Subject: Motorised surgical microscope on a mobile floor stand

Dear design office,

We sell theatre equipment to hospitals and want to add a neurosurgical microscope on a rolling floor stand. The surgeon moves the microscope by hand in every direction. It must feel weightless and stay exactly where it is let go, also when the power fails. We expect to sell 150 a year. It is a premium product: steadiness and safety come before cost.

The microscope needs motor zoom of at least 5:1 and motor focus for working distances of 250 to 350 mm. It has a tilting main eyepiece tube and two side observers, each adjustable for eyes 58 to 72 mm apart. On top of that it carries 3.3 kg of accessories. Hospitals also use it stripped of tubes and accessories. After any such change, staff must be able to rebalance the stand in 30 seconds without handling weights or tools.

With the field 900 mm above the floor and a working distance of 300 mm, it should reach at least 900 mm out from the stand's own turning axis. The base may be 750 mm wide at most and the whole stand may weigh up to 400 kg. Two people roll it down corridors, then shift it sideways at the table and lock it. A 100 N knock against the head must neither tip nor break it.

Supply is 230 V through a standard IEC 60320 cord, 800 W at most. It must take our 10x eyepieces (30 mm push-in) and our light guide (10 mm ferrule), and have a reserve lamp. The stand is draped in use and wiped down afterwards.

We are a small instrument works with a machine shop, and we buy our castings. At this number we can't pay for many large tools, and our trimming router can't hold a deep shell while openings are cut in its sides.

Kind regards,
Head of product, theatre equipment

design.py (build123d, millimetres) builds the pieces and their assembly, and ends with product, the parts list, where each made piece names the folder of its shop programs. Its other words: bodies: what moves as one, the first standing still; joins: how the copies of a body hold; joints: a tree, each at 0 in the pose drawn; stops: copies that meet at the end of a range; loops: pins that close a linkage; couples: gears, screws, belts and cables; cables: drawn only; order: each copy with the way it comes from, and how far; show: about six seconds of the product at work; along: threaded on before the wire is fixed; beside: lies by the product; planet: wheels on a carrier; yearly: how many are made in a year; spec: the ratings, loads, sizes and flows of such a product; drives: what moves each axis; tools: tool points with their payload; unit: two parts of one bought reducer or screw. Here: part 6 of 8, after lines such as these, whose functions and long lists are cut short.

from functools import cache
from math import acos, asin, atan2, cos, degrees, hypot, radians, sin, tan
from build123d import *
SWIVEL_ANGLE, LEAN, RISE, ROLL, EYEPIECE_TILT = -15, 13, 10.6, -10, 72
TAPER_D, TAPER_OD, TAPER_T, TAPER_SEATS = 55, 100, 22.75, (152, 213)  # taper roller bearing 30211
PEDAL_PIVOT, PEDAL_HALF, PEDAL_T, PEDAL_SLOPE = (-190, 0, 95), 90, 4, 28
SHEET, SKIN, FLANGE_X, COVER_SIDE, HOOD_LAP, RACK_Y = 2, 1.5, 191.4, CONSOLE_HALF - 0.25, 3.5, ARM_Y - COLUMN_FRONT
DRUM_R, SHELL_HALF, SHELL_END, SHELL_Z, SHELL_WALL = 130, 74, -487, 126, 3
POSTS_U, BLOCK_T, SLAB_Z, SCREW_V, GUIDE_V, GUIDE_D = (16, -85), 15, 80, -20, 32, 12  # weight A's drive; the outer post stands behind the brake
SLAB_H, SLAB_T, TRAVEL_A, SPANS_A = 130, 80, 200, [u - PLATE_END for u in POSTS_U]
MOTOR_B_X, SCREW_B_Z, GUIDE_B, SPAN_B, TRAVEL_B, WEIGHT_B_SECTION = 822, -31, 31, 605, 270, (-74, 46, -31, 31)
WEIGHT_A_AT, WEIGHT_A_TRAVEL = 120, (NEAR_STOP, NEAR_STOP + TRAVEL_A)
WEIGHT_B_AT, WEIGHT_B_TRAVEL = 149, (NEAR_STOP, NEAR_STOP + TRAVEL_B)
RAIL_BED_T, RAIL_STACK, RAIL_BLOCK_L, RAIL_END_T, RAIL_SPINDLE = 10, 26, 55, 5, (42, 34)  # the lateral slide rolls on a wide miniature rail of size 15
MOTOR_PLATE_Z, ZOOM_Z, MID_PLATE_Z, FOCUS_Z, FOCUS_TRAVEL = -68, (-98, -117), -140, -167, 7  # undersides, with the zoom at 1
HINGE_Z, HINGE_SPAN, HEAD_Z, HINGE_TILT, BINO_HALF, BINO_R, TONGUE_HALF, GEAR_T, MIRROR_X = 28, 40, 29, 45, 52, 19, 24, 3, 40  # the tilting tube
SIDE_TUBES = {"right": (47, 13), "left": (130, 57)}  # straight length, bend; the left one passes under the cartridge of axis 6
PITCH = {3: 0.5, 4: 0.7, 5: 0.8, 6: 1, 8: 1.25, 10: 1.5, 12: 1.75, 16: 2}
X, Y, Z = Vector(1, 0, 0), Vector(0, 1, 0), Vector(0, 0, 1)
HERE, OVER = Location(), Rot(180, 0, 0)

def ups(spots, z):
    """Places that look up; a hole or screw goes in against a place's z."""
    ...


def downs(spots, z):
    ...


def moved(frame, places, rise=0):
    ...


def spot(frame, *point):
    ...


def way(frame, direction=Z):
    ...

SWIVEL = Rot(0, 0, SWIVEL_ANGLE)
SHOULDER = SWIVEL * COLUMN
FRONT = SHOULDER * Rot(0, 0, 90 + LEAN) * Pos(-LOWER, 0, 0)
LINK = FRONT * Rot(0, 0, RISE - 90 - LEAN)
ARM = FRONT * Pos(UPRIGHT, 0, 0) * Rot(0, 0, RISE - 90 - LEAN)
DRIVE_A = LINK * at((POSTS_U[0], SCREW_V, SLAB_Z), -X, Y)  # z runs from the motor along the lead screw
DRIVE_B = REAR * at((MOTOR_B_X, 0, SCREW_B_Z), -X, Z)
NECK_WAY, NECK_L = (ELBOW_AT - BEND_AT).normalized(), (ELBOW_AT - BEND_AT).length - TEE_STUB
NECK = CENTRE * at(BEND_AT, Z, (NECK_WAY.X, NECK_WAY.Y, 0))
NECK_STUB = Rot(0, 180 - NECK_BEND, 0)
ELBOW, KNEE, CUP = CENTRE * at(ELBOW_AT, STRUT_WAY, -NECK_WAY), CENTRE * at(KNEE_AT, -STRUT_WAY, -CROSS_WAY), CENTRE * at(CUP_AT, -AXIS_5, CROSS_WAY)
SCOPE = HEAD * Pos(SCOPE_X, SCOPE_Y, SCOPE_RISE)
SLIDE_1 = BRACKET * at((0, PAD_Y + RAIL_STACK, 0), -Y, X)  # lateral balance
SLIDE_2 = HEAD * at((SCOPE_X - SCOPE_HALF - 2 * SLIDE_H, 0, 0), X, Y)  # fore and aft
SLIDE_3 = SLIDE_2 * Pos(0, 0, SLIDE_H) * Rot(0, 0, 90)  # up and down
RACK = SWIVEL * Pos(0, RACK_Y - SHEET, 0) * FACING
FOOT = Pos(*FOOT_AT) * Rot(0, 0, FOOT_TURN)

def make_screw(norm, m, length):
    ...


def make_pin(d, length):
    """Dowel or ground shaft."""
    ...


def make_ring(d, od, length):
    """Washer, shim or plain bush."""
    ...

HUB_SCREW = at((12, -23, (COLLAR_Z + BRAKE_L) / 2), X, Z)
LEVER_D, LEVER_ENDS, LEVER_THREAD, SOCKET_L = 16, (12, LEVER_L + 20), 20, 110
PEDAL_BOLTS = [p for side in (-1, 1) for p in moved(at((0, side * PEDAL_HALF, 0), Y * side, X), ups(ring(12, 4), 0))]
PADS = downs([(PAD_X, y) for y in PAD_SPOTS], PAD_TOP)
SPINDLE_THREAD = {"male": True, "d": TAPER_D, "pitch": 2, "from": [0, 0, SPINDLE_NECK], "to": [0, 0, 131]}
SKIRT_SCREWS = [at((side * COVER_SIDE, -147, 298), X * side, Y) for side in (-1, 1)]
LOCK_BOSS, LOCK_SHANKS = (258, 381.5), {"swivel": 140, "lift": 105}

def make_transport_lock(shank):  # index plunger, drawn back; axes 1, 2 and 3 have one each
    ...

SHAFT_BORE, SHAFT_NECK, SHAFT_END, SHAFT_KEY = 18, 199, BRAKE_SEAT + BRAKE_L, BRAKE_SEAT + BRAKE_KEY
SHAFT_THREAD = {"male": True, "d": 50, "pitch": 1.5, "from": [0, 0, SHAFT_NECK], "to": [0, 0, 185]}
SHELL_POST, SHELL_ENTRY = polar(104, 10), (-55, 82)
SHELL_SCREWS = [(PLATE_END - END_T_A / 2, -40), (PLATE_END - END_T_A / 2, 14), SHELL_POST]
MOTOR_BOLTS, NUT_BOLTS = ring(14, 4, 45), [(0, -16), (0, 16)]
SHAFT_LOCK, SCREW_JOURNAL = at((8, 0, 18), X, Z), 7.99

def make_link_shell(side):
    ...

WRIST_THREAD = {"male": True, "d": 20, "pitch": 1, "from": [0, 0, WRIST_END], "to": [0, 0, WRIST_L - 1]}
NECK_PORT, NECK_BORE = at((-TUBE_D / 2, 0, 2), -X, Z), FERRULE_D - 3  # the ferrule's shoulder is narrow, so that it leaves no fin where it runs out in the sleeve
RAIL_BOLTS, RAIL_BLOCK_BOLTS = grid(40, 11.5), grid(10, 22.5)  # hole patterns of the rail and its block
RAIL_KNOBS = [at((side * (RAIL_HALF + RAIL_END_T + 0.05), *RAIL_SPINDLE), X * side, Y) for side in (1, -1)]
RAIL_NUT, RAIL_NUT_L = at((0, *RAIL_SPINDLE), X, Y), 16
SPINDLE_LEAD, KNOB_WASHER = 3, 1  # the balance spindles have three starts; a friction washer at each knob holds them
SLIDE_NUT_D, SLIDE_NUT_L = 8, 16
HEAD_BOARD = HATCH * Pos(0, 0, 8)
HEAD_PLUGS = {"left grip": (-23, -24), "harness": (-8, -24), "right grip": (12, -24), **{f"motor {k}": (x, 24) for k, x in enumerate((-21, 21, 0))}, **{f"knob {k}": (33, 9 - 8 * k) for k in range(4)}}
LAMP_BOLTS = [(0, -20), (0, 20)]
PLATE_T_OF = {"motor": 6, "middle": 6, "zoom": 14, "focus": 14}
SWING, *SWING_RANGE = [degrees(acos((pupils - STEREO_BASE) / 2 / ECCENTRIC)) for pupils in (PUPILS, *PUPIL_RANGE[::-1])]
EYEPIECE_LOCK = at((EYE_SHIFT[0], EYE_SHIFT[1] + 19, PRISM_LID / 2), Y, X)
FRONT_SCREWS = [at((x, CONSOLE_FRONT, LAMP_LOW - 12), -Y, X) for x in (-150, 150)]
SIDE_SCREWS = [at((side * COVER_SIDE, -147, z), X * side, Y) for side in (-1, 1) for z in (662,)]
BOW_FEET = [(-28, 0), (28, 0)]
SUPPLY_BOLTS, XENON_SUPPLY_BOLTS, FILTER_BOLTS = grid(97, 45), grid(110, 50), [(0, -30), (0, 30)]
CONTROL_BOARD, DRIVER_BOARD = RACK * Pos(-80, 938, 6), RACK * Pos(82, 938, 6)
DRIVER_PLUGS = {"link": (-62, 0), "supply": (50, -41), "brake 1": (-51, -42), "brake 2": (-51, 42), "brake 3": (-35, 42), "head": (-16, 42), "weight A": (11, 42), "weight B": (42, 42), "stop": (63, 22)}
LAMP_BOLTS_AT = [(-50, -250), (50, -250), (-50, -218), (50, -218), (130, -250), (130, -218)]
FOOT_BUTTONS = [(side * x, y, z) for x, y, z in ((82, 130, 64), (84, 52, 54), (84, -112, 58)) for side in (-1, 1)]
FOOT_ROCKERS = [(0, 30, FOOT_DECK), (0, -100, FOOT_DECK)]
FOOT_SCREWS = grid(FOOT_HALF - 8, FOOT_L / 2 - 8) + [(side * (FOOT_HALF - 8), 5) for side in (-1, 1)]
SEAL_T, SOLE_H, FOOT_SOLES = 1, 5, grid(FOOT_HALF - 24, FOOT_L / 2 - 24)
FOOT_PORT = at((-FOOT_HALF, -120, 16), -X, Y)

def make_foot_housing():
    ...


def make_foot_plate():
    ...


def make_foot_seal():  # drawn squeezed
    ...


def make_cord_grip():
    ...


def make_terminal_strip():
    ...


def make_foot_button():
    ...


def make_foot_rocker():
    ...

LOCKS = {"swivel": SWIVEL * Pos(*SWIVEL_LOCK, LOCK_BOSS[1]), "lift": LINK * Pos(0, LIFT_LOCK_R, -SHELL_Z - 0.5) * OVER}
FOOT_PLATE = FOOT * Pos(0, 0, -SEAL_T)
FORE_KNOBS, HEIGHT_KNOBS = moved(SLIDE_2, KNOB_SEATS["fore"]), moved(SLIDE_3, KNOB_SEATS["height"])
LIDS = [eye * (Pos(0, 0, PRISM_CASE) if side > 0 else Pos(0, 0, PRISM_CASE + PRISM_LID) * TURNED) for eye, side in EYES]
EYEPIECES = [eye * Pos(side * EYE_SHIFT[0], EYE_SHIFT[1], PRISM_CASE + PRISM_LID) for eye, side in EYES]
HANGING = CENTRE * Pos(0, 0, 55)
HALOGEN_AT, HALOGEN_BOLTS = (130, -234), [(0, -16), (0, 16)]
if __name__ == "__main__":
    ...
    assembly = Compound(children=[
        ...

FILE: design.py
        *[p * make_screw("ISO7380", 4, 8) for p in moved(SWIVEL, FRONT_SCREWS + SIDE_SCREWS + SKIRT_SCREWS)],  # Console screw
        LINK * make_link_shell(-1),  # Outer link shell-1
        *[p * make_screw("ISO7380", 5, 12) for p in moved(LINK, downs(SHELL_SCREWS, -SHELL_Z))],  # Shell screw
        LOCKS["lift"] * make_transport_lock(LOCK_SHANKS["lift"]),  # Lift lock-1
        FOOT * make_foot_housing(),  # Foot panel housing-1
        *[p * make_foot_button() for p in moved(FOOT, [Pos(*p) for p in FOOT_BUTTONS])],  # Foot button
        *[p * make_foot_rocker() for p in moved(FOOT, [Pos(*p) for p in FOOT_ROCKERS])],  # Foot rocker
        FOOT * FOOT_PORT * make_cord_grip(),  # Foot panel grommet-1
        FOOT_PLATE * make_foot_plate(),  # Foot panel plate-1
        FOOT_PLATE * make_foot_seal(),  # Foot panel seal-1
        *[p * make_ring(3, 7.5, 1.2 * SEAL_T) for p in moved(FOOT_PLATE, ups(FOOT_SCREWS, SHEET))],  # Foot panel sealing washer
        *[p * make_pin(20, SOLE_H) for p in moved(FOOT_PLATE, downs(FOOT_SOLES, 0))],  # Foot panel sole
        FOOT_PLATE * Pos(-50, -52, SHEET) * make_terminal_strip(),  # Foot panel terminals-1
        *[p * make_screw("ISO10642", 3, 10) for p in moved(FOOT_PLATE, downs(FOOT_SCREWS, 0))],  # Foot panel screw
    ])


# ---------------------------------------------------------------- product
STEEL, C45, RACE, STAINLESS, SHEET_STEEL = "mild steel S235", "steel C45", "bearing steel 100Cr6", "stainless steel 303", "steel DC01"
HARD, RUBBER, BUFFER, BRASS = "hardened steel, 60 HRC", "rubber EPDM", "polyurethane rubber, 80 Shore A", "brass C360"
ALLOY, SHEET_ALLOY, CAST, NYLON, PA12 = "aluminium 6061-T6", "aluminium 5052-H32", "aluminium A356", "PA6", "PA12"
LIGHT, WHITE, CONSOLE, GREY, PALE = "#d4d6d6 paint", "#d9d9d6 paint", "#a9a8a6 paint", "#b0b2b3 paint", "#b9babb paint"
BLACK, BLACK_ALLOY, DARK_ALLOY = "#1c1d20 plastic", "black anodised aluminium", "dark grey anodised aluminium"
B6906, B6006, B6010, B30211 = "ball bearing 6906-2RS, 30 x 47 x 9", "ball bearing 6006-2RS, 30 x 55 x 13", "ball bearing 6010-2RS, 50 x 80 x 16", "greased tapered roller bearing, bore 55, 100 x 22.75"
BRAKE = "permanent-magnet brake 140 N m, 24 V 50 W, flange 160, backlash-free armature with a slit clamp hub, bore 30"
WRIST_BRAKE = "permanent-magnet brake 6 N m, 24 V 18 W, body 56, flange 71, bore 20"
CASTOR, JACK = "twin-wheel swivel castor 120, stem M12, 150 kg", "hydraulic lifting castor 64, stroke 18, spring return, 150 kg"
JACK_PUMP, FLOOR_LOCK = "hydraulic foot pump with return spring and tank", "floor lock with a ram for two pads, a latching shaft and a hydraulic lowering valve"
GEAR_MOTOR = "planetary gear motor 36 mm with encoder, 24 V 1.6 A, 200 rpm, 0.9 N m"
LEAD_SCREW_A, LEAD_SCREW_B = [f"lead screw Tr16 x 4 x {span + 4} with flanged bronze nut, ends machined" for span in (SPANS_A[0], SPAN_B)]
LENS_MOTOR = "gear motor 16 mm with encoder and M4 screw shaft, 24 V 0.15 A, 260 rpm, 0.03 N m"
ENCODER, EYEPIECE = "panel encoder M10 with detents, 5 V", "wide-field eyepiece 10x, push-in 30 mm"
XENON = "xenon lamp module 300 W with fan 24 V 3 W, door and interlock switch"
KEYPAD, GRIP_KEYS = "membrane keypad, ten keys, 5 V", "sealed keypad with brake buttons and rockers, 5 V"
RAIL = "preloaded wide miniature linear guide, size 15: rail 42 x 120 with one block 60 x 55"
STOP = "emergency stop button 22, head 40, twist to release, two normally closed contacts, 24 V 3 A"
ACROSS = way(SHOULDER)


def made(folder, material, finish=None, **more):
    return {"folder": folder, "material": material, **({"finish": finish} if finish else {}), **more}


def sold(name, grams, material, finish=None, **more):
    return {"bought": name, "grams": grams, "material": material, **({"finish": finish} if finish else {}), **more}


def xyz(v):
    return [round(c, 5) for c in Vector(v)]


def thread(male, d, start, end, pitch=None):
    return {"male": male, "d": d, "pitch": pitch or PITCH[d], "from": xyz(start), "to": xyz(end)}


def tapped_in(places, m, start, end):
    return [thread(False, m, spot(p, 0, 0, -start), spot(p, 0, 0, -end)) for p in places]


def long_lock(axis, grams):
    shank = LOCK_SHANKS[axis]
    return sold(f"locking plunger M16 x 1.5 with a {shank} mm shank and a 10 mm pin, at rest drawn back 16 mm", grams, STEEL, BLACK, threads=[thread(True, 16, (0, 0, 45 - shank), (0, 0, -shank), 1.5)])


def n(name, first, last):
    return [f"{name}-{k}" for k in range(first, last + 1)]


def joined(copies, hosts, how):
    return [[copy, hosts[k * len(hosts) // len(copies)], how] for k, copy in enumerate(copies)]


def put(copies, direction, travel):
    return {"put": copies, "from": xyz(direction * (travel / abs(travel))), "travel": abs(travel)}


def driven(name, places, travel, first=1):
    """One step a copy, each along its own axis."""
    return [put([f"{name}-{k}"], way(p), travel) for k, p in enumerate(places, first)]


def pressed(bearing, places, travel, first=1):
    return [put([f"{bearing} inner ring-{k}", f"{bearing} outer ring-{k}"], way(p), travel) for k, p in enumerate(places, first)]


def joint(name, on, moves, frame, span=None, kind="hinge", axis=Z, **more):
    return {"name": name, "type": kind, "on": on, "moves": moves, "at": xyz(frame.position), "axis": xyz(way(frame, axis)), **({"range": list(span)} if span else {}), **more}


def loop(first, second, frame):
    return {"between": [first, second], "at": xyz(frame.position), "axis": xyz(way(frame))}


def stops(name, span, mover, low, high):
    return [{"joint": name, "at": end, "between": [mover, stop]} for end, stop in zip(span, (low, high))]


def turns(travel, pitch):
    """The angles of a right-hand screw that take its nut through this travel."""
    return sorted(-360 * end / pitch for end in travel)


def ocular(k):
    """The steps that build one eye's prism housing and set it on its plate."""
    name, _, _, housing = OCULARS[k - 1]
    out = way(EYEPIECES[k - 1])
    steps = [{"put": [housing]}, put([f"Rhomboid prism-{k}"], out, 40), put([f"Prism lid-{k}"], out, 10), put(n("Prism lid screw", 2 * k - 1, 2 * k), out, 32),
             put([f"Eyepiece-{k}", f"Eye lens-{k}"], out, 30), put([f"Eyepiece set screw-{k}"], way(LIDS[k - 1] * EYEPIECE_LOCK), 7)]
    return [{"group": name, "steps": steps}, put([f"@{name}"], out, 12), put([f"Friction washer-{k}"], -out, 5), put([f"Swing screw-{k}"], -out, 16)]


def cable(d, finish, *stretches):
    """Each stretch is a body, a frame and points in that frame; the cable runs smoothly through them all."""
    points = [(body, spot(frame, *point)) for body, frame, *run in stretches for point in run]
    heading = lambda k: (points[min(k + 1, len(points) - 1)][1] - points[max(k - 1, 0)][1]).normalized()
    return {"d": d, "finish": finish, "through": [[body, xyz(point), xyz(heading(k))] for k, (body, point) in enumerate(points)]}


def plugged(plugs, name, dx=0, dy=0):
    """A cable's end in its plug, and the point where it has turned away by dx, dy."""
    x, y = plugs[name]
    return (x, y, 9), (x + dx, y + dy, 20)


def from_console(name, u, v):
    """From a plug on the driver board, through the rack, into the bore of the shoulder shaft at (u, v)."""
    return [("turret", DRIVER_BOARD, *plugged(DRIVER_PLUGS, name, 0, 14)), ("turret", RACK, (60 + u, 1014 + v, 10), (60 + u, 1020 + v, -8), (52 + u, 1058, -10), (10, 1090 + v, 6), (-40 + u, 1095 + v, 6)), *through_shaft(u, v)]


def at_head(name, dx, dy):
    return "microscope", SCOPE * HEAD_BOARD, *plugged(HEAD_PLUGS, name, dx, dy)[::-1]


def through_shaft(u, v):
    return [("turret", SHOULDER, (u + 7, v, SHAFT_END + 18), (u, v, SHAFT_END)), ("front upright", SHOULDER, (u, v, 140), (u, v, 30), (u, v, 8))]


def over_main_pivot(v):
    return [("front upright", FRONT, (990, 8 + v, -39), (990, 22 + v, -78)), ("front upright", SWIVEL, (-286, 200, 1634 + v), (-330, 200, 1660 + v), (-358, 200, 1730)),
            ("carrier arm", SWIVEL, (-362, 200, 1825 + v), (-322, 200, 1866 + v), (-249, 205, 1878 + v), (-180, 212, 1868 + v)), ("carrier arm", ARM, (114 + v, 38, -92), (120 + v, 28, -57))]


def round_tip(v):
    return [("carrier arm", ARM, (780 + v, 30, -57)), ("carrier arm", HANGING, (-154 + v, 92, 548), (-130 + v, 100, 592), (-87, 85, 620 + v)), ("tip", HANGING, (-36, 65, 632 + v), (31, 50, 604 + v), (92, 45, 556 + v), (129 + v, 45, 489)),
            ("support arm", HANGING, (132 + v, 45, 418), (108, 42, 382 + v), (70, 31, 376 + v), (38, 17, 376 + v))]


def to_head(v, first=0):
    """Up the front upright, along the beam and down the support arm; v keeps two cables side by side."""
    return [("front upright", FRONT, *[(464, v, -26), (510, v, -45), (900, 8 + v, -5), (962, 8 + v, 4), (986, 8 + v, -12)][first:]), *over_main_pivot(v), ("carrier arm", ARM, (123 + v, 27, -32), (155, 27, v - 8), (745, 28, v - 8), (777 + v, 29, -32)), *round_tip(v),
            ("support arm", NECK * NECK_PORT, (v, 0, -12)), ("support arm", NECK * NECK_STUB, (0, v, 5), (0, v, NECK_L + 16)), ("support arm", ELBOW, (10, v, 12), (0, v, 55)), ("support arm", KNEE, (4, v, 60), (-8, v, 6), (-39, v, -5)),
            ("support arm", HANGING, (-186, 272 + v, 94), (-168 + v, 160, 128), (-138 + v, 20, 112)), ("bracket", HANGING, (-122 + 2 * v, -70, 50), (-112 + 2 * v, -88, -30), (-94 + 2 * v, -88, -125), (-66 + v, -55, -200 + v), (-34, 20, -230 + 2 * v))]


def down_upright(v):
    return [("front upright", FRONT, (438, v, -22), (395, v, -36), (285, v, -12), (254, v, -26), (250, v, -52))]


def into_drum(v):
    return [("front upright", FRONT, (236, v + 15, -105)), ("lower link", LINK, (-50 + v, 135, -158), (SHELL_ENTRY[0] + v, SHELL_ENTRY[1] + 4, -SHELL_Z - 19), (SHELL_ENTRY[0] + v, SHELL_ENTRY[1], 5 - SHELL_Z))]


BLACK_CORD, GREY_CORD, EARTH_CORD, GUIDE_CORD = "black rubber", "#70747c plastic", "#8fb52a plastic", "#d2cfc4 plastic"
MOTOR_TAIL = POSTS_U[0] + 102
SLIDES = [("lateral", SLIDE_1, "lateral bed", "bracket", SLIDE_1 * RAIL_KNOBS[0], ["Lateral knob washer-1", "Rail end plate-1"], ["Lateral spindle nut-1", "Lateral spindle-1"]), ("fore", SLIDE_2, "tilt bed", "cross slide", FORE_KNOBS[0], ["Knob washer-1", "Slide end plate-1"], ["Slide spindle nut-1", "Balance spindle-1"]),
          ("height", SLIDE_3, "cross slide", "microscope", HEIGHT_KNOBS[0], ["Knob washer-3", "Slide end plate-3"], ["Slide spindle nut-2", "Long balance spindle-1"])]
# The focus group gives about 195 to 400 mm of working distance. Both zoom groups travel the same way, for 0.4 to 2.4 times. Each drive finds its zero at a stop.
ZOOM_ENDS = [MID_PLATE_Z + PLATE_T_OF["middle"], MOTOR_PLATE_Z - PLATE_T_OF["zoom"]]
LENS_DRIVES = [("upper zoom", (-20, ZOOM_ENDS[1] - ZOOM_Z[0]), "Zoom carrier-2"), ("lower zoom", (ZOOM_ENDS[0] - ZOOM_Z[1], 19), "Zoom carrier-1"), ("focus", (-FOCUS_TRAVEL, FOCUS_TRAVEL), "Focus carrier-1")]
ZOOM_ROOM = {name: {"after": {f"{other} motor": -360 * end / PITCH[4]}} for name, other, end in (("upper zoom", "lower zoom", -16), ("lower zoom", "upper zoom", 15))}
WEIGHTS = [("A", "lower link", DRIVE_A, WEIGHT_A_AT, WEIGHT_A_TRAVEL, 1), ("B", "rear upright", DRIVE_B, WEIGHT_B_AT, WEIGHT_B_TRAVEL, 2)]
HINGE_RANGE = (-HINGE_TILT - EYEPIECE_TILT / 2, HINGE_TILT - EYEPIECE_TILT / 2)
VIEWERS = [("main", "main head", "Binocular head-1"), ("right", "microscope", "Straight binocular base-1"), ("left", "microscope", "Straight binocular base-2")]
OCULARS = [(f"{viewer} tube's {hand.lower()} eye", on, plate, f"{hand} prism housing-{k}") for k, (viewer, on, plate) in enumerate(VIEWERS, 1) for hand in ("Right", "Left")]
PUPIL_SWING = [end - SWING for end in SWING_RANGE]
WRISTS = [("rotation", 4, "tip", "support arm"), ("lateral tilt", 5, "support arm", "lateral bed"), ("front tilt", 6, "bracket", "tilt bed")]
SLABS, RODS_A = ["Weight A-1", "Short weight A-1"], ["Guide rod A-1", "Short guide rod-1"]
HUB_THREAD = tapped_in([HUB_SCREW], 8, 13, 34)

product = {
    "name": "Motorized surgical microscope stand",
    "yearly": 150,
    "pieces": {
        "Chassis": made("chassis", "cast iron", "#30333a paint"),
        "Axle": made("axle", STAINLESS),
        "Castor stem": sold(CASTOR, 85, STEEL, threads=[thread(True, 12, (0, 0, 22), (0, 0, 0))]),
        "Castor fork": sold(CASTOR, 330, NYLON, "#d6d6d2 plastic"),
        "Castor wheels": sold(CASTOR, 380, NYLON, "#d6d6d2 plastic"),
        "Castor tyre": sold(CASTOR, 70, "TPU", "#4c4f55 plastic"),
        "Jack cylinder": sold(JACK, 750, STEEL),
        "Jack castor": sold(JACK, 900, STEEL),
        "Pump": sold(JACK_PUMP, 1300, STEEL),
        "Pump rocker": sold(JACK_PUMP, 280, STEEL, threads=[thread(False, LEVER_D, (0, 0, 32), (0, 0, 10))]),
        "Floor lock": sold(FLOOR_LOCK, 2200, STEEL, "black paint"),
        "Floor lock ram": sold(FLOOR_LOCK, 480, STEEL, "black paint", threads=tapped_in(PADS, 8, 0, 10)),
        "Floor lock pad": sold("cylindrical rubber buffer 40 x 25, 45 Shore A, with a stud M8 x 10", 55, "rubber NR", BLACK, threads=[thread(True, 8, (0, 0, 0), (0, 0, -10))]),
        "Floor lock shaft": sold(FLOOR_LOCK, 500, STEEL, threads=tapped_in(PEDAL_BOLTS, 6, PEDAL_T, PEDAL_T + 11)),
        "Deck screw": {"bought": "ISO4762 M8x25"},
        "Lock pedal": made("lock_pedal", "mild steel S235", "#1e2024 paint"),
        "Pedal screw": {"bought": "ISO7380 M6x12", "finish": "stainless steel"},

        "Swivel stop pin": sold("hardened dowel pin 10 m6 x 40, steel, ISO 8734", 24.7, HARD),
        "Base cover": made("base_cover", "ABS", "#4a4e58 plastic"),
        "Base cover screw": {"bought": "ISO7380 M5x12", "finish": "stainless steel"},
        "Shift plate": sold("engraved self-adhesive plate 80 x 36 x 1: shift sideways only with the swivel, reach and lift plungers in", 8, SHEET_ALLOY, BLACK_ALLOY),
        "Wheel": sold("wheel 190 x 42, bore 20, rubber tyre on a polyamide centre, 200 kg", 850, NYLON, "#45473f plastic"),
        "Wheel washer": sold("large washer 8.4 x 28 x 2", 9, STEEL),
        "Wheel screw": {"bought": "ISO7380 M8x16", "finish": "stainless steel"},
        "Pump lever": made("pump_lever", "alloy steel 42CrMo4", "zinc steel", threads=[thread(True, LEVER_D, (0, 0, end), (0, 0, end + side * LEVER_THREAD)) for end, side in zip(LEVER_ENDS, (1, -1))]),
        "Pump knob": sold("oval knob 46 x 74, tapped M16", 85, "bakelite", BLACK, threads=[thread(False, LEVER_D, (0, 0, 0), (0, 0, 22))]),
        "Swivel bearing cup": sold(B30211, 240, RACE),
        "Swivel bearing cone": sold(B30211, 460, RACE),
        "Turret": made("turret", CAST, "#b9b8b4 paint"),
        "Spindle": made("spindle", C45, "blackened steel", threads=[SPINDLE_THREAD]),
        "Spindle screw": {"bought": "ISO10642 M10x35"},
        "Swivel pin": sold("hardened dowel pin 8 m6 x 40, steel, ISO 8734", 15.8, HARD),
        "Spindle nut": sold("self-locking shaft nut GUK11 with nylon insert, M55 x 2", 160, STEEL, threads=[thread(False, TAPER_D, (0, 0, 0), (0, 0, 11), 2)]),
        "Spindle seal": sold("radial shaft seal DIN 3760 A 50 x 100 x 10", 70, "rubber NBR", BLACK),
        "Key": sold("parallel key DIN6885 A 8 x 7 x 25", 10, STEEL),
        "Flanged brake": sold(BRAKE, 4500, STEEL, "blackened steel"),
        "Flanged brake rotor": sold(BRAKE, 1600, STEEL, threads=HUB_THREAD),
        "Hub screw": {"bought": "ISO4762 M8x30"},
        "Flanged brake screw": {"bought": "ISO4762 M8x20"},
        "Swivel lock": long_lock("swivel", 250),
        "Column dowel": sold("hardened dowel pin 10 m6 x 30, steel, ISO 8734", 18.5, HARD),
        "Column": made("column", CAST, LIGHT),
        "Column screw": {"bought": "ISO4762 M10x45"},
        "Console back": made("console_back", SHEET_STEEL, CONSOLE),
        "Clinch nut": {"bought": "CLINCH M4"},
        "Earth stud": {"bought": "STUD M4x12"},
        "Earth terminal": sold("bare ring terminal 2.5 mm2, M4", 1.2, "copper", "tin"),
        "Earth nut": {"bought": "ISO10511 M4"},
        "Apron": made("apron", SHEET_STEEL, CONSOLE),
        "Apron screw": {"bought": "ISO7380 M4x6", "finish": "stainless steel"},
        "Handle": made("handle", "mild steel S235", "#24282e paint"),
        "Handle insert": sold("weld-in threaded insert M8 for tube 25 x 2", 30, STEEL, threads=[thread(False, 8, (0, 0, 0), (0, 0, 20))]),
        "Handle screw": {"bought": "ISO4762 M8x70"},
        "Short handle screw": {"bought": "ISO4762 M8x45"},
        "Bow handle": sold("bow handle 56 x 25, dia. 6, tapped M3", 20, STAINLESS, threads=tapped_in(downs(BOW_FEET, 0), 3, 0, 8)),
        "Bow handle screw": {"bought": "ISO7380 M3x8", "finish": "stainless steel"},
        "Mains inlet": sold("mains inlet IEC 60320 C14 with two-pole switch and fuses T 6.3 A, 250 V 10 A", 35, NYLON, BLACK),
        "Foot panel socket": sold("circular panel socket M16, 12 poles, 24 V 2 A", 20, "zinc", "chrome", threads=[thread(True, 16, (0, 0, 0), (0, 0, -14), 1), thread(True, 15, (0, 0, 10), (0, 0, 2), 0.75)]),
        "Socket nut": sold("hex lock nut M16x1, 19 across flats", 2, BRASS, "chrome", threads=[thread(False, 16, (0, 0, 0), (0, 0, 2.5), 1)]),
        "Console back screw": {"bought": "ISO7380 M5x12", "finish": "stainless steel"},
        "Shoulder bearing inner ring": sold(B6010, 100, RACE),
        "Shoulder bearing outer ring": sold(B6010, 160, RACE),
        "Shoulder spacer": made("shoulder_spacer", STEEL, "blackened steel"),
        "Anchor plate": made("anchor_plate", "mild steel S235", LIGHT),
        "Anchor screw": {"bought": "ISO10642 M8x25"},
        "Reach stop": made("reach_stop", C45, "blackened steel"),
        "Reach stop screw": {"bought": "ISO10642 M10x30"},
        "Reach buffer": sold("polyurethane spring 25 x 40 x 25", 23, BUFFER, BLACK),
        "Lock washer": {"bought": "ISO7089 M16"},
        "Transport lock": sold("locking plunger M16 x 1.5 with a 10 mm pin, at rest drawn back 8 mm", 72, STEEL, BLACK, threads=[thread(True, 16, (0, 0, -1), (0, 0, -26), 1.5)]),
        "Lamp housing back": made("lamp_back", SHEET_STEEL, WHITE),
        "Hood nut": {"bought": "CLINCH M3"},
        "Light guide socket": sold("panel socket M16 for a light guide's 10 mm ferrule, with its fibre lead to the lamp", 45, STAINLESS, threads=[thread(True, 16, (0, 0, 0), (0, 0, -22), 1)]),
        "Light guide plug": sold("end fitting of the 6 mm fibre light guide, ferrule 10", 35, STAINLESS),
        "Stop button": sold(STOP, 56, NYLON, "#c02020 plastic", threads=[thread(True, 22, (0, 0, 0), (0, 0, -14), 1.5)]),
        "Stop button nut": sold("ring nut M22 x 1.5 of the stop button", 4, NYLON, BLACK, threads=[thread(False, 22, (0, 0, 0), (0, 0, 5), 1.5)]),
        "Front upright": made("front_upright", CAST, LIGHT),
        "Pivot bearing inner ring": sold(B6006, 42, RACE),
        "Pivot bearing outer ring": sold(B6006, 78, RACE),
        "Pivot spacer": made("pivot_spacer", ALLOY),
        "Cable liner": sold("rubber cable sleeve 18 x 22 x 12", 2, RUBBER, BLACK),
        "Front panel": made("front_panel", SHEET_ALLOY, LIGHT),
        "Foot end panel": made("foot_end_panel", SHEET_ALLOY, LIGHT),
        "Panel screw": {"bought": "ISO7380 M4x10", "finish": "stainless steel"},
        "Shoulder shaft": made("shoulder_shaft", C45, "blackened steel", threads=[SHAFT_THREAD]),
        "Shoulder screw": {"bought": "ISO10642 M8x25"},
        "Light guide liner": sold("rubber cable sleeve 18 x 22 x 12", 2, RUBBER, BLACK),
        "Boss cap": made("boss_cap", PA12, LIGHT),
        "Brake pin": made("brake_pin", C45, "blackened steel"),
        "Cross pin": {"bought": "ISO2338 8x60"},
        "Thrust washer": sold("support ring 30 x 37 x 2, hardened and ground", 6, STEEL),
        "Inner link plate": made("inner_link_plate", "mild steel S235", "zinc steel"),
        "Rod post": made("rod_post", ALLOY, "anodised aluminium"),
        "Weight motor": sold(GEAR_MOTOR, 360, STEEL, threads=tapped_in(ups(MOTOR_BOLTS, 0), 3, 0, 7)),
        "Weight motor shaft": sold(GEAR_MOTOR, 11, STEEL),
        "Weight motor screw": {"bought": "ISO4762 M3x20"},
        "Limit switch": sold("inductive limit switch M8 x 1, range 2 mm, 24 V, PNP, normally closed", 8, STAINLESS, threads=[thread(True, 8, (0, 0, -0.5), (0, 0, -26), 1)]),
        "Limit switch nut": {"bought": "ISO4035 M8x1"},
        "Rod post screw": {"bought": "ISO10642 M6x25"},
        "Shell post": made("shell_post", ALLOY),
        "Shell post screw": {"bought": "ISO10642 M5x25"},
        "Lift stop": made("stop_post", STAINLESS),
        "Lift buffer": sold("polyurethane spring 16 x 26 x 40", 16, BUFFER, BLACK),
        "Lift stop screw": {"bought": "ISO10642 M6x25"},
        "Middle weight": made("middle_weight", "mild steel S235", "zinc steel"),
        "Tail weight": made("tail_weight", "mild steel S235", "zinc steel"),
        "Fixed weight screw": {"bought": "ISO10642 M8x30"},
        "Outer link plate": made("outer_link_plate", "mild steel S235", "zinc steel"),
        "Lift brake": sold(BRAKE, 4500, STEEL, "blackened steel"),
        "Lift brake rotor": sold(BRAKE, 1600, STEEL, threads=HUB_THREAD),
        "Lift brake screw": {"bought": "ISO4762 M8x20"},
        "Rear upright": made("rear_upright", CAST, LIGHT),
        "Motor block": made("motor_block", ALLOY, "anodised aluminium"),
        "Guide rod B": sold(f"hardened shaft 12 h6 x {SPAN_B + 4}", 540, "hardened shaft steel"),
        "Stop sleeve": sold("nylon stop sleeve 12 x 20 x 5", 1.2, NYLON),
        "Weight B": made("weight_b", "mild steel S235", "zinc steel"),
        "Guide bush": sold("sintered bronze bush 12 x 16 x 20", 12, "sintered bronze"),
        "Lead screw B": sold(LEAD_SCREW_B, 785, C45, threads=tapped_in([SHAFT_LOCK], 4, 0, 4) + tapped_in([Pos(0, 0, SPAN_B + 6.8)], 4, 0, 10.8)),
        "Lead nut B": sold(LEAD_SCREW_B, 110, "phosphor bronze"),
        "Lead nut screw": {"bought": "ISO4762 M4x16"},
        "Coupling screw": {"bought": "ISO4026 M4x5"},
        "End block": made("end_block", ALLOY, "anodised aluminium"),
        "Screw bearing inner ring": {"bought": "BEARING 608"},
        "Screw bearing outer ring": {"bought": "BEARING 608"},
        "Drive block screw": {"bought": "ISO7380 M5x16", "finish": "stainless steel"},
        "Rear panel": made("rear_panel", SHEET_STEEL, LIGHT),
        "Weight panel": made("weight_panel", SHEET_STEEL, LIGHT),
        "Link pin": made("link_pin", C45, "blackened steel"),
        "Link pin screw": {"bought": "ISO4026 M6x16"},
        "Guide rod A": sold(f"hardened shaft 12 h6 x {SPANS_A[0] + 4}", 420, "hardened shaft steel"),
        "Short guide rod": sold(f"hardened shaft 12 h6 x {SPANS_A[1] + 4}", 330, "hardened shaft steel"),
        "Weight A": made("weight_a", "mild steel S235", "zinc steel"),
        "Short weight A": made("short_weight_a", "mild steel S235", "zinc steel"),
        "Weight strap": made("weight_strap", "mild steel S235", "zinc steel"),
        "Strap screw": {"bought": "ISO10642 M6x16"},
        "Lead screw A": sold(LEAD_SCREW_A, 620, C45, threads=tapped_in([SHAFT_LOCK], 4, 0, 4) + tapped_in([Pos(0, 0, SPANS_A[0] + 6.8)], 4, 0, 10.8)),
        "Lead nut A": sold(LEAD_SCREW_A, 110, "phosphor bronze"),
        "End plate": made("end_plate", "mild steel S235", "zinc steel"),
        "End plate screw": {"bought": "ISO10642 M8x35"},
        "Keeper washer": sold("large washer 4.3 x 12 x 1", 0.8, STAINLESS),
        "Keeper screw": {"bought": "ISO7380 M4x8", "finish": "stainless steel"},
        "Inner link shell": made("inner_link_shell", "ABS", "#d4d6d6 plastic"),
        "Shell screw": {"bought": "ISO7380 M5x12", "finish": "stainless steel"},
        "Shoulder nut": sold("self-locking shaft nut GUK10 with nylon insert, M50 x 1.5", 140, STEEL, threads=[thread(False, 50, (0, 0, 0), (0, 0, 11), 1.5)]),
        "Beam": made("beam", "aluminium 6063-T6", "#a4a7ab paint"),
        "Tip housing": made("tip_housing", CAST, GREY),
        "Level pin": sold("hardened dowel pin 10 m6 x 30, steel, ISO 8734", 18.5, HARD),
        "Tie sleeve": made("tie_sleeve", "aluminium 6063-T6"),
        "Level rod": made("level_rod", "mild steel S235", "zinc steel"),
        "Level needle bearing": sold("drawn-cup needle bearing HK1010, 10 x 14 x 10, greased", 4, RACE),
        "Inner cheek": made("inner_cheek", ALLOY, LIGHT),
        "Slope stop pin": sold("hardened dowel pin 16 m6 x 32, steel, DIN 6325", 50, HARD),
        "Slope buffer": sold("polyurethane spring 16 x 30 x 17", 10, "polyurethane rubber, 95 Shore A", BLACK),
        "Outer cheek": made("outer_cheek", ALLOY, LIGHT),
        "Tie screw": {"bought": "ISO4762 M5x100"},
        "Arm pin": made("arm_pin", C45, "blackened steel"),
        "Main pin": made("main_pin", C45, "blackened steel"),
        "Crank": made("crank", ALLOY, LIGHT),
        "Crank bearing inner ring": sold(B6906, 18, RACE),
        "Crank bearing outer ring": sold(B6906, 32, RACE),
        "Pin washer": made("pin_washer", STAINLESS),
        "Pin screw": {"bought": "ISO10642 M8x20"},
        "Thin rod": made("thin_rod", "mild steel S235", "#b4b6b6 paint"),
        "Rod eye": made("rod_eye", "mild steel S235", "#b4b6b6 paint"),
        "Rod bush": sold("sintered bronze bush 12 x 16 x 24, sized to 0.02 of play on its screw", 14, "sintered bronze"),
        "Rod screw": sold("shoulder screw ISO7379 12 x 25, M10", 48, STEEL, threads=[thread(True, 10, (0, 0, 0), (0, 0, -15))]),
        "Rod screw nut": {"bought": "ISO4035 M10"},
        "Rod cap": made("rod_cap", PA12, LIGHT),
        "Rod cap ring": {"bought": "ORING 21.5x1.5"},
        "Cap ring": {"bought": "ORING 38x2.5"},
        "Pivot cap": made("pivot_cap", "ABS", "#d4d6d6 plastic"),
        "Wrist shaft": made("wrist_shaft", STAINLESS, threads=[WRIST_THREAD]),
        "Wrist pin": sold("hardened dowel pin 5 m6 x 12, steel, ISO 8734", 1.9, HARD),
        "Tip screw": {"bought": "ISO10642 M5x20"},
        "Wrist housing": made("wrist_housing", ALLOY, GREY),
        "Wrist stop pin": sold("hardened dowel pin 4 m6 x 16, steel, ISO 8734", 1.6, HARD),
        "Wrist bearing inner ring": {"bought": "BEARING 6005"},
        "Wrist bearing outer ring": {"bought": "BEARING 6005"},
        "Wrist armature": sold(WRIST_BRAKE, 160, STEEL),
        "Wrist brake": sold(WRIST_BRAKE, 320, STEEL),
        "Wrist brake screw": {"bought": "ISO10642 M3x10"},
        "Wrist spacer": sold("ground spacer ring 25 x 31 x 6", 12, STEEL),
        "Tab washer": sold("tab washer MB4, DIN 5406, bore 20, with one tab bent up", 3, STEEL),
        "Wrist nut": sold("slotted shaft nut KM4, DIN 981, M20 x 1", 19, STEEL, threads=[thread(False, 20, (0, 0, 0), (0, 0, 6), 1)]),
        "Neck": made("neck", CAST, GREY),
        "Ferrule": made("ferrule", ALLOY),
        "Tee": made("tee", CAST, GREY),
        "Strut": made("strut", ALLOY, GREY),
        "Ferrule pin": {"bought": "ISO2338 6x12"},
        "Strut screw": {"bought": "ISO7380 M4x8", "finish": "stainless steel"},
        "Tee cap": made("tee_cap", PA12, GREY),
        "Tee cap ring": {"bought": "ORING 62.5x2"},
        "Tee grommet": sold("rubber cable grommet 17 x 20 x 9", 1, RUBBER, BLACK),
        "Tee plug": sold("rubber blanking plug 20 x 7", 2, RUBBER, "#b0b2b3 plastic"),
        "Spigot screw": {"bought": "ISO7380 M4x10", "finish": "stainless steel"},
        "Blanking screw": {"bought": "ISO4026 M5x8"},
        "Rail bed": made("rail_bed", ALLOY, DARK_ALLOY),
        "Rail bed screw": {"bought": "ISO10642 M4x16"},
        "Balance rail": sold(RAIL, 345, "stainless steel 420"),
        "Balance rail block": sold(RAIL, 145, "stainless steel 420", threads=tapped_in(ups(RAIL_BLOCK_BOLTS, RAIL_STACK - RAIL_BED_T), 4, 0, 5)),
        "Rail screw": {"bought": "ISO4762 M4x12"},
        "Bracket": made("bracket", CAST, GREY),
        "Lateral spindle nut": sold("bronze nut 10 x 16 for the three-start spindle 6, 3 mm a turn", 7, "phosphor bronze", threads=[thread(False, 6, (0, 0, 0), (0, 0, RAIL_NUT_L), SPINDLE_LEAD)]),
        "Rail block screw": {"bought": "ISO4762 M4x20"},
        "Rail end plate": made("rail_end", "stainless steel 304"),
        "Rail end screw": {"bought": "ISO7380 M4x12", "finish": "stainless steel"},
        "Lateral spindle": sold("three-start spindle 6 x 150, 3 mm a turn", 27, STAINLESS, threads=[thread(True, 6, (0, 0, 0), (0, 0, -150), SPINDLE_LEAD)]),
        "Lateral knob washer": sold("self-adhesive friction washer 8.2 x 14 x 1", 0.1, "polyurethane rubber, 95 Shore A", BLACK),
        "Lateral balance knob": made("lateral_balance_knob", ALLOY, BLACK_ALLOY),
        "Slide bed": made("slide_bed", ALLOY, DARK_ALLOY),
        "Long slide bed": made("long_slide_bed", ALLOY, DARK_ALLOY),
        "Slide bed screw": {"bought": "ISO10642 M4x10"},
        "Slide carriage": made("slide_carriage", BRASS, "nickel"),
        "Gib": made("gib", "phosphor bronze"),
        "Long gib": made("long_gib", "phosphor bronze"),
        "Carriage screw": {"bought": "ISO10642 M4x20"},
        "Slide end plate": made("slide_end", "stainless steel 304"),
        "Slide end screw": {"bought": "ISO7380 M3x8", "finish": "stainless steel"},
        "Gib screw": {"bought": "ISO4026 M3x8"},
        "Balance spindle": sold("three-start spindle 5 x 100, 3 mm a turn", 13, STAINLESS, threads=[thread(True, 5, (0, 0, 0), (0, 0, -100), SPINDLE_LEAD)]),
        "Long balance spindle": sold("three-start spindle 5 x 125, 3 mm a turn", 16, STAINLESS, threads=[thread(True, 5, (0, 0, 0), (0, 0, -125), SPINDLE_LEAD)]),
        "Slide spindle nut": sold("bronze nut 8 x 16 for the three-start spindle 5, 3 mm a turn", 4, "phosphor bronze", threads=[thread(False, 5, (0, 0, 0), (0, 0, SLIDE_NUT_L), SPINDLE_LEAD)]),
        "Long balance knob": made("long_balance_knob", ALLOY, BLACK_ALLOY),
        "Balance collar": made("balance_collar", ALLOY, BLACK_ALLOY),
        "Balance knob": made("balance_knob", ALLOY, BLACK_ALLOY),
        "Knob washer": sold("self-adhesive friction washer 7.2 x 9.5 x 1", 0.1, "polyurethane rubber, 95 Shore A", BLACK),
        "Eye screw": {"bought": "ISO10642 M5x12"},
        "Wrist cap": made("wrist_cap", ALLOY, GREY),
        "Wrist cap liner": sold("rubber cable sleeve 4.5 x 8 x 4", 0.2, RUBBER, BLACK),
        "Wrist cap plug": sold("rubber blanking plug 10 x 3.5", 0.3, RUBBER, "#b0b2b3 plastic"),
        "Microscope body": made("scope_body", CAST, PALE),
        "Head board": made("head_board", "FR4"),
        "Head board screw": {"bought": "ISO4762 M3x6"},
        "Board hatch": made("board_hatch", SHEET_ALLOY, PALE),
        "Hatch screw": {"bought": "ISO7380 M3x8", "finish": "stainless steel"},
        "Illuminator": sold("fibre-optic illuminator with condenser and prism, for a 10 mm ferrule", 140, ALLOY, BLACK, threads=tapped_in(downs(LAMP_BOLTS, 0), 4, 0, 9)),
        "Illuminator screw": {"bought": "ISO7380 M4x12", "finish": "stainless steel"},
        "Lens rod": made("lens_rod", STAINLESS),
        "Focus carrier": made("focus_carrier", BRASS, "black paint"),
        "Focus lens": sold("cemented achromat dia. 46 x 9, f = 100, coated", 36, "glass", "clear"),
        "Focus stop": sold("nylon stop sleeve 8 x 12 x 6", 0.4, NYLON),
        "Middle plate": made("middle_plate", BRASS, "black paint"),
        "Zoom entry lens": sold("cemented achromat dia. 20 x 5, f = 60, coated", 4, "glass", "clear"),
        "Zoom carrier": made("zoom_carrier", BRASS, "black paint"),
        "Lower zoom lens": sold("cemented achromat dia. 15 x 5, f = -30, coated", 2, "glass", "clear"),
        "Upper zoom lens": sold("cemented achromat dia. 15 x 5, f = -30, coated", 2, "glass", "clear"),
        "Motor plate": made("motor_plate", BRASS, "black paint"),
        "Zoom exit lens": sold("cemented achromat dia. 20 x 5, f = 60, coated", 4, "glass", "clear"),
        "Beam splitter": sold("beam splitter prism 42 x 20 x 20, 50 : 50", 42, "glass", "clear"),
        "Right port lens": sold("mounted achromat dia. 20 x 5, f = 100, coated", 4, "glass", "clear"),
        "Left port lens": sold("mounted achromat dia. 20 x 5, f = 130, coated", 4, "glass", "clear"),
        "Right port prism": sold("cemented prism train 20 x 20 with three folds, glass path 88", 76, "glass", "clear"),
        "Left port prism": sold("cemented prism train 20 x 20 with three folds, glass path 160", 148, "glass", "clear"),
        "Right relay lens": sold("mounted achromat dia. 22 x 5, f = 67, coated", 5, "glass", "clear"),
        "Left relay lens": sold("mounted achromat dia. 22 x 5, f = 85, coated", 5, "glass", "clear"),
        "Lens motor": sold(LENS_MOTOR, 38, STEEL, threads=[thread(True, 10, (0, 0, 0), (0, 0, -6))]),
        "Lens screw": sold(LENS_MOTOR, 10, STAINLESS, threads=[thread(True, 4, (0, 0, -7), (0, 0, -112))]),
        "Lens rod screw": sold("shoulder screw ISO 7379 5 x 12, M4", 4, STAINLESS, threads=[thread(True, 4, (0, 0, 0), (0, 0, -8))]),
        "Objective cell": made("objective_cell", ALLOY, BLACK_ALLOY),
        "Objective lens": sold("cemented achromat dia. 45 x 9, f = -100, coated", 35, "glass", "clear"),
        "Knob encoder": sold(ENCODER, 8, "zinc", threads=[thread(True, 10, (0, 0, 0), (0, 0, -13))]),
        "Knob encoder shaft": sold(ENCODER, 4, STAINLESS),
        "Small knob": made("small_knob", PA12, BLACK),
        "Focus knob": made("focus_knob", PA12, BLACK),
        "Right side tube": made("right_side_tube", CAST, PALE),
        "Right tube prism": sold(f"deviating and image-turning prism in a round mount 22 x 24, {SIDE_TUBES['right'][1]} degrees", 22, "glass", "clear"),
        "Left side tube": made("left_side_tube", CAST, PALE),
        "Left tube prism": sold(f"deviating and image-turning prism in a round mount 22 x 24, {SIDE_TUBES['left'][1]} degrees", 22, "glass", "clear"),
        "Pupil splitter": sold("pair of rhomboid prisms in a round mount 38 x 14: parts a 16 mm beam into two, 22 apart", 30, "glass", "clear"),
        "Port screw": sold("knurled thumb screw M6 x 20 with cone point", 10, STAINLESS, threads=[thread(True, 6, (0, 0, 0), (0, 0, -18))]),
        "Binocular base": made("bino_base", CAST, PALE),
        "Binocular head": made("bino_head", CAST, PALE),
        "Inner mirror": sold("rod mirror dia. 12, 45 degrees", 3, "glass", "chrome"),
        "Tilt gear": made("tilt_gear", BRASS),
        "Tilt gear screw": {"bought": "ISO10642 M3x8"},
        "Binocular body": made("bino_body", CAST, PALE),
        "Main tube objective": sold("cemented achromat dia. 20 x 5, f = 52, coated", 4, "glass", "clear"),
        "Main tube lens": sold("cemented achromat dia. 15 x 5, f = 31.5, coated", 2, "glass", "clear"),
        "Lens plug": sold("rubber blanking plug 15 x 3", 0.6, RUBBER, "#b0b2b3 plastic"),
        "Hinge bush": sold("sintered bronze bush 12 x 16 x 16", 10, "sintered bronze"),
        "Outer mirror": sold("rod mirror dia. 16, 45 degrees", 5, "glass", "chrome"),
        "Hinge plug": sold("rubber blanking plug 16 x 3", 0.7, RUBBER, "#b0b2b3 plastic"),
        "Friction screw": sold("thrust screw M5 x 10 with a nylon pad and a locking patch", 1, STAINLESS, threads=[thread(True, 5, (0, 0, 0), (0, 0, -10))]),
        "Straight binocular base": made("straight_base", CAST, PALE),
        "Tube lens": sold("cemented achromat dia. 15 x 5, f = 110, coated", 2, "glass", "clear"),
        "Right prism housing": made("right_prism_housing", ALLOY, PALE),
        "Left prism housing": made("left_prism_housing", ALLOY, PALE),
        "Rhomboid prism": sold("rhomboid prism 16 x 16 with round ends, shift 27.7, BaK4, coated", 20, "glass", "clear"),
        "Prism lid": made("prism_lid", ALLOY, PALE),
        "Prism lid screw": {"bought": "ISO10642 M3x30"},
        "Eyepiece": sold(EYEPIECE, 85, ALLOY, BLACK),
        "Eye lens": sold(EYEPIECE, 15, "glass", "clear"),
        "Eyepiece set screw": {"bought": "ISO4026 M3x5"},
        "Friction washer": sold("wave spring washer 5.2 x 9 x 0.3, free height 1.6, 40 N at 1", 0.1, "stainless spring steel 301"),
        "Swing screw": sold("low-head shoulder screw 5 x 7, M4, head 9 x 2.5", 3, STAINLESS, threads=[thread(True, 4, (0, 0, 0), (0, 0, -7))]),
        "Mount screw": sold("knurled thumb screw M5 x 40 with cone point", 10, STAINLESS, threads=[thread(True, 5, (0, 0, 0), (0, 0, -38.5))]),
        "Socket screw": sold("knurled thumb screw M5 x 12 with cone point", 6, STAINLESS, threads=[thread(True, 5, (0, 0, 0), (0, 0, -10.5))]),
        "Right grip rod": made("right_grip_rod", "stainless steel 304"),
        "Grip clamp": made("grip_clamp", CAST, "#c4c6c6 paint"),
        "Grip clamp jaw": made("grip_clamp_jaw", CAST, "#c4c6c6 paint"),
        "Grip bow": made("grip_bow", "stainless steel 304"),
        "Clamp lever": sold("ball-ended clamping lever 55 long, stud M6 x 28", 35, STAINLESS, threads=[thread(True, 6, (0, 0, 0), (0, 0, -28))]),
        "Clamp knob": sold("ball knob 16 with collar and stud M5 x 10", 6, "bakelite", BLACK, threads=[thread(True, 5, (0, 0, 0), (0, 0, -10))]),
        "Bow washer": sold("large washer 4.3 x 12 x 1", 0.8, STAINLESS),
        "Bow screw": {"bought": "ISO7380 M4x8", "finish": "stainless steel"},
        "Grip": made("grip", PA12, "#45474d plastic"),
        "Grip pin": sold("spring pin ISO 8752 4 x 24, stainless", 1.5, "stainless steel 420"),
        "Grip keypad": sold(GRIP_KEYS, 10, "PC", "#2e3034 plastic"),
        "Grip rocker": sold(GRIP_KEYS, 0.5, "PC", "#d8d8d2 plastic"),
        "Left grip rod": made("left_grip_rod", "stainless steel 304"),
        "Grip set screw": {"bought": "ISO4026 M6x8"},
        "Microscope face": made("scope_face", PA12, PALE),
        "Face screw": {"bought": "ISO7380 M3x25", "finish": "stainless steel"},
        "Rack": made("rack", SHEET_STEEL, "zinc steel"),
        "Standoff": {"bought": "STANDOFF M3x8"},
        "Large grommet": sold("rubber grommet for a 40 mm hole, 40 x 32, 2 mm panel", 6, RUBBER, BLACK, flexible=True),
        "Small grommet": sold("rubber grommet for a 20 mm hole, 20 x 15, 2 mm panel", 2, RUBBER, BLACK, flexible=True),
        "Shelf grommet": sold("rubber grommet for a 25 mm hole, 25 x 19, 2 mm panel", 3, RUBBER, BLACK, flexible=True),
        "Power supply": sold("enclosed medical power supply 230 V to 24 V 14.6 A, 350 W", 760, STEEL, "zinc steel", threads=tapped_in(downs(SUPPLY_BOLTS, 0), 4, 0, 10)),
        "Xenon supply": sold("xenon lamp supply and igniter, 230 V, 300 W, with 24 V relay", 3200, STEEL, "zinc steel", threads=tapped_in(downs(XENON_SUPPLY_BOLTS, 0), 4, 0, 10)),
        "Mains filter": sold("medical mains filter 250 V 6 A", 220, STEEL, "zinc steel", threads=tapped_in(downs(FILTER_BOLTS, 0), 4, 0, 10)),
        "Unit screw": {"bought": "ISO7380 M4x8", "finish": "stainless steel"},
        "Transformer": sold("potted toroidal isolating transformer 230 V to 230 V and 12 V, 800 VA, with thermal fuse", 6200, "copper", BLACK, threads=tapped_in([OVER], 8, 0, 20)),
        "Transformer screw": {"bought": "ISO7380 M8x20", "finish": "stainless steel"},
        "Control board": made("control_board", "FR4"),
        "Driver board": made("driver_board", "FR4"),
        "Board screw": {"bought": "ISO4762 M3x6"},
        "Xenon lamp": sold(XENON, 2600, STEEL, "#3a3c40 paint", threads=tapped_in(downs(LAMP_BOLTS_AT[:4], 0), 4, 0, 10)),
        "Lamp fan": sold(XENON, 110, NYLON, BLACK),
        "Lamp door": sold(XENON, 120, ALLOY, "#b4b5b4 paint"),
        "Door hinge": sold(XENON, 8, NYLON, BLACK),
        "Door latch": sold(XENON, 15, NYLON, BLACK),
        "Halogen lamp": sold("halogen lamp module 12 V 100 W with fan, fuse T 10 A, 24 V relay and light guide socket", 650, STEEL, "#3a3c40 paint", threads=tapped_in(downs(HALOGEN_BOLTS, 0), 4, 0, 10)),
        "Rack screw": {"bought": "ISO7380 M5x12", "finish": "stainless steel"},
        "Lamp housing": made("lamp_housing", SHEET_STEEL, WHITE),
        "Lamp housing screw": {"bought": "ISO7380 M4x6", "finish": "stainless steel"},
        "Hood": made("hood", "ABS V0", "#aeb0b2 plastic"),
        "Keypad": sold(KEYPAD, 40, "PC", "#d8dde6 plastic"),
        "Panel key": sold(KEYPAD, 1, "PC", "#2c3040 plastic"),
        "Hood screw": {"bought": "ISO7380 M3x8", "finish": "stainless steel"},
        "Console cover": made("console_cover", "ABS V0", "#a9a8a6 plastic"),
        "Mains plug": sold("IEC 60320 C13 plug of the mains cord, with moulded strain relief, 250 V 10 A", 30, "PVC", "#70747c plastic"),
        "Foot panel plug": sold("circular cable plug M16 with cord grip, 12 poles, 24 V 2 A", 35, "zinc", "chrome", threads=[thread(False, 15, (0, 0, 2.2), (0, 0, 10), 0.75)]),
        "Console screw": {"bought": "ISO7380 M4x8", "finish": "stainless steel"},
        "Outer link shell": made("outer_link_shell", "ABS", "#d4d6d6 plastic"),
        "Lift lock": long_lock("lift", 195),
        "Foot panel housing": made("foot_housing", CAST, "#26272a paint"),
        "Foot button": sold("sealed push-in foot button, 24 V 1 A", 18, RUBBER, BLACK),
        "Foot rocker": sold("sealed push-in foot rocker, two ways, 24 V 1 A", 120, NYLON, BLACK),
        "Foot panel grommet": sold("snap-in grommet with cord grip, for a 6 mm cable", 2, RUBBER, BLACK),
        "Foot panel plate": made("foot_plate", SHEET_STEEL, "#26272a paint"),
        "Foot panel seal": sold("self-adhesive closed-cell sealing tape 4 x 2, 1 m", 2, "EPDM foam", BLACK),
        "Foot panel sealing washer": sold("self-adhesive flat sealing washer 3 x 7.5 x 1.2", 0.1, RUBBER, BLACK),  # squeezed to 1 between plate and boss, round each screw
        "Foot panel sole": sold("self-adhesive rubber foot 20 x 5", 2, RUBBER, BLACK),
        "Foot panel terminals": sold("self-adhesive terminal strip, 12 poles, 24 V 2 A", 15, NYLON),
        "Foot panel screw": {"bought": "ISO10642 M3x10"},
    },
    "bodies": {
        "base": [
            "Chassis-1", *n("Axle", 1, 2), *n("Castor stem", 1, 2), *n("Jack cylinder", 1, 2), "Pump-1", "Floor lock-1", *n("Deck screw", 1, 8), *n("Swivel stop pin", 1, 2), "Base cover-1",
            *n("Base cover screw", 1, 4), "Shift plate-1", *n("Wheel washer", 1, 2), *n("Wheel screw", 1, 2), *n("Swivel bearing cup", 1, 2), "Spindle seal-1", "Flanged brake-1", *n("Flanged brake screw", 1, 4),
            "Foot panel housing-1", *n("Foot button", 1, 6), *n("Foot rocker", 1, 2), "Foot panel grommet-1", "Foot panel plate-1", "Foot panel terminals-1", *n("Foot panel screw", 1, 6), "Foot panel seal-1", *n("Foot panel sealing washer", 1, 6), *n("Foot panel sole", 1, 4),
        ],
        "front castor": ["Castor fork-1"],
        "rear castor": ["Castor fork-2"],
        "front castor wheels": ["Castor wheels-1", *n("Castor tyre", 1, 2)],
        "rear castor wheels": ["Castor wheels-2", *n("Castor tyre", 3, 4)],
        "front jack": ["Jack castor-1"],
        "rear jack": ["Jack castor-2"],
        "pump lever": ["Pump rocker-1", "Pump lever-1", "Pump knob-1"],
        "pedal": ["Floor lock shaft-1", "Lock pedal-1", *n("Pedal screw", 1, 8)],
        "lock pads": ["Floor lock ram-1", *n("Floor lock pad", 1, 2)],
        "front wheel": ["Wheel-1"],
        "rear wheel": ["Wheel-2"],
        "turret": [
            *n("Swivel bearing cone", 1, 2), "Turret-1", "Spindle-1", *n("Spindle screw", 1, 6), "Swivel pin-1", "Spindle nut-1", "Key-1", "Flanged brake rotor-1", "Hub screw-1", "Column-1",
            *n("Column screw", 1, 4), "Console back-1", *n("Clinch nut", 1, 6), "Earth stud-1", "Earth terminal-1", "Earth nut-1", "Apron-1", *n("Apron screw", 1, 4), "Handle-1",
            *n("Handle insert", 1, 2), "Handle screw-1", "Short handle screw-1", "Bow handle-1", *n("Bow handle screw", 1, 2), "Mains inlet-1", "Foot panel socket-1", "Socket nut-1",
            *n("Console back screw", 1, 6), *n("Shoulder bearing outer ring", 1, 2), "Anchor plate-1", *n("Anchor screw", 1, 4), *n("Reach stop", 1, 2), "Lock washer-1", "Transport lock-1",
            "Lamp housing back-1", *n("Clinch nut", 7, 10), *n("Hood nut", 1, 2), "Flanged brake-2", *n("Flanged brake screw", 5, 8), "Rod screw-1", "Rod screw nut-1", "Rack-1", *n("Standoff", 1, 8),
            *n("Clinch nut", 11, 16), "Earth stud-2", *n("Earth terminal", 2, 3), "Earth nut-2", "Earth stud-3", "Earth terminal-4", "Earth nut-3", "Large grommet-1", *n("Small grommet", 1, 2),
            "Shelf grommet-1", "Power supply-1", "Xenon supply-1", "Mains filter-1", *n("Unit screw", 1, 10), "Transformer-1", "Transformer screw-1", "Control board-1", "Driver board-1",
            *n("Board screw", 1, 8), "Xenon lamp-1", "Lamp fan-1", "Lamp door-1", *n("Door hinge", 1, 2), "Door latch-1", "Halogen lamp-1", *n("Unit screw", 11, 16), *n("Rack screw", 1, 6),
            "Lamp housing-1", *n("Hood nut", 3, 4), "Earth stud-4", "Earth terminal-5", "Earth nut-4", *n("Bow handle", 2, 3), *n("Bow handle screw", 3, 6), *n("Lamp housing screw", 1, 8), "Hood-1",
            *n("Bow handle", 4, 5), *n("Bow handle screw", 7, 10), "Keypad-1", *n("Panel key", 1, 10), *n("Hood screw", 1, 4), "Console cover-1", "Mains plug-1", "Foot panel plug-1",
            *n("Console screw", 1, 6), "Swivel lock-1", *n("Column dowel", 1, 2), *n("Reach stop screw", 1, 2), *n("Reach buffer", 1, 2), *n("Light guide socket", 1, 2), *n("Socket nut", 2, 3),
            "Light guide plug-1", "Stop button-1", "Stop button nut-1",
        ],
        "front upright": [
            *n("Shoulder bearing inner ring", 1, 2), "Front upright-1", *n("Pivot bearing outer ring", 1, 2), *n("Cable liner", 1, 2), "Front panel-1", "Foot end panel-1", *n("Panel screw", 1, 10),
            "Shoulder shaft-1", *n("Shoulder screw", 1, 6), "Light guide liner-1", "Boss cap-1", "Brake pin-1", "Cross pin-1", *n("Thrust washer", 1, 2), *n("Pivot bearing inner ring", 3, 4), "Key-2",
            "Lift brake rotor-1", "Shoulder spacer-1", "Shoulder nut-1", "Key-3", "Flanged brake rotor-2", *n("Hub screw", 2, 3),
        ],
        "carrier arm": [
            "Pivot bearing inner ring-1", "Pivot spacer-1", "Pivot bearing inner ring-2", "Pivot bearing inner ring-6", "Pivot spacer-3", "Pivot bearing inner ring-8", "Beam-1",
            *n("Pivot spacer", 4, 7), "Pivot bearing inner ring-9", "Pivot spacer-8", "Pivot bearing inner ring-10", *n("Pivot spacer", 9, 10), *n("Tie sleeve", 1, 6), "Inner cheek-1",
            "Outer cheek-1", *n("Cable liner", 4, 5), *n("Tie screw", 1, 6), *n("Arm pin", 1, 2), "Main pin-1", *n("Thrust washer", 5, 6), *n("Crank bearing inner ring", 1, 2), *n("Pin washer", 1, 3),
            *n("Pin screw", 1, 3), *n("Cap ring", 1, 6), *n("Pivot cap", 1, 6), "Slope stop pin-1", "Slope buffer-1",
        ],
        "lower link": [
            "Inner link plate-1", "Pivot bearing outer ring-3", "Rod post-1", "Weight motor-1", *n("Weight motor screw", 1, 4), "Limit switch-1", "Limit switch nut-1", *n("Rod post screw", 1, 2),
            "Shell post-1", "Shell post screw-1", *n("Lift stop", 1, 2), *n("Lift stop screw", 1, 2), "Middle weight-1", "Tail weight-1", *n("Fixed weight screw", 1, 4), "Outer link plate-1",
            "Pivot bearing outer ring-4", "Rod post-2", *n("Rod post screw", 3, 4), "Shell post-2", "Shell post screw-2", *n("Fixed weight screw", 5, 8), *n("Lift stop screw", 3, 4), "Lift brake-1",
            *n("Lift brake screw", 1, 4), "Pivot bearing inner ring-5", "Pivot spacer-2", "Pivot bearing inner ring-7", *n("Thrust washer", 3, 4), "Link pin-1", *n("Link pin screw", 1, 2),
            *RODS_A, *n("Stop sleeve", 5, 8), *n("Keeper washer", 4, 5), *n("Keeper screw", 4, 5), "End plate-1", "Screw bearing outer ring-2", "Limit switch-4", "Limit switch nut-4",
            *n("End plate screw", 1, 4), "Inner link shell-1", *n("Shell screw", 1, 3), "Outer link shell-1", *n("Shell screw", 4, 6), *n("Lift buffer", 1, 2), "Lift lock-1",
        ],
        "screw A": ["Weight motor shaft-1", "Lead screw A-1", "Coupling screw-2", "Screw bearing inner ring-2", "Keeper washer-6", "Keeper screw-6"],
        "rear upright": [
            "Rear upright-1", *n("Pivot bearing outer ring", 5, 8), "Cable liner-3", "Motor block-1", "Weight motor-2", *n("Weight motor screw", 5, 8), "Limit switch-2", "Limit switch nut-2",
            *n("Guide rod B", 1, 2), *n("Stop sleeve", 1, 4), *n("Keeper washer", 1, 2), *n("Keeper screw", 1, 2), "End block-1", "Screw bearing outer ring-1", "Limit switch-3", "Limit switch nut-3",
            *n("Drive block screw", 1, 4), "Rear panel-1", "Weight panel-1", *n("Panel screw", 11, 20),
        ],
        "screw B": ["Weight motor shaft-2", "Lead screw B-1", "Coupling screw-1", "Screw bearing inner ring-1", "Keeper washer-3", "Keeper screw-3"],
        "weight B": ["Weight B-1", *n("Guide bush", 1, 4), "Lead nut B-1", *n("Lead nut screw", 1, 2)],
        "weight A": [*SLABS, *n("Guide bush", 5, 8), "Weight strap-1", *n("Strap screw", 1, 4), "Lead nut A-1", *n("Lead nut screw", 3, 4)],
        "tip": [
            "Tip housing-1", *n("Pivot bearing outer ring", 9, 10), "Level pin-1", "Wrist shaft-1", "Wrist pin-1", *n("Tip screw", 1, 4), *n("Wrist bearing inner ring", 1, 2), "Wrist armature-1", "Wrist spacer-1", "Tab washer-1", "Wrist nut-1",
        ],
        "level rod": ["Level rod-1", *n("Level needle bearing", 1, 2)],
        "crank": ["Crank-1", *n("Crank bearing outer ring", 1, 2), "Level pin-2", "Rod screw-2"],
        "thin rod": ["Thin rod-1", *n("Rod eye", 1, 2), *n("Rod bush", 1, 2), "Rod cap-1", "Rod cap ring-1", "Rod cap-2", "Rod cap ring-2"],
        "support arm": [
            "Wrist housing-1", *n("Wrist stop pin", 1, 2), *n("Wrist bearing outer ring", 1, 2), "Wrist brake-1", *n("Wrist brake screw", 1, 4), "Neck-1", "Ferrule-1", "Tee-1", "Strut-1", "Tee-2", "Ferrule-2", "Tee-3",
            *n("Ferrule pin", 1, 8), *n("Strut screw", 1, 8), *n("Tee cap", 1, 3), *n("Tee cap ring", 1, 3), "Cable liner-6", "Tee grommet-1", *n("Tee plug", 1, 2), *n("Spigot screw", 1, 4), *n("Blanking screw", 1, 2),
            "Wrist housing-2", *n("Wrist stop pin", 3, 4), *n("Wrist bearing outer ring", 3, 4), "Wrist brake-2", *n("Wrist brake screw", 5, 8), *n("Spigot screw", 9, 12), *n("Blanking screw", 3, 4),
        ],
        "lateral bed": [
            "Wrist shaft-2", "Wrist pin-2", *n("Wrist bearing inner ring", 3, 4), "Wrist armature-2", "Wrist spacer-2", "Tab washer-2", "Wrist nut-2", "Rail bed-1", *n("Rail bed screw", 1, 4), "Balance rail-1",
            *n("Rail screw", 1, 4), *n("Rail end plate", 1, 2), *n("Rail end screw", 1, 4),
        ],
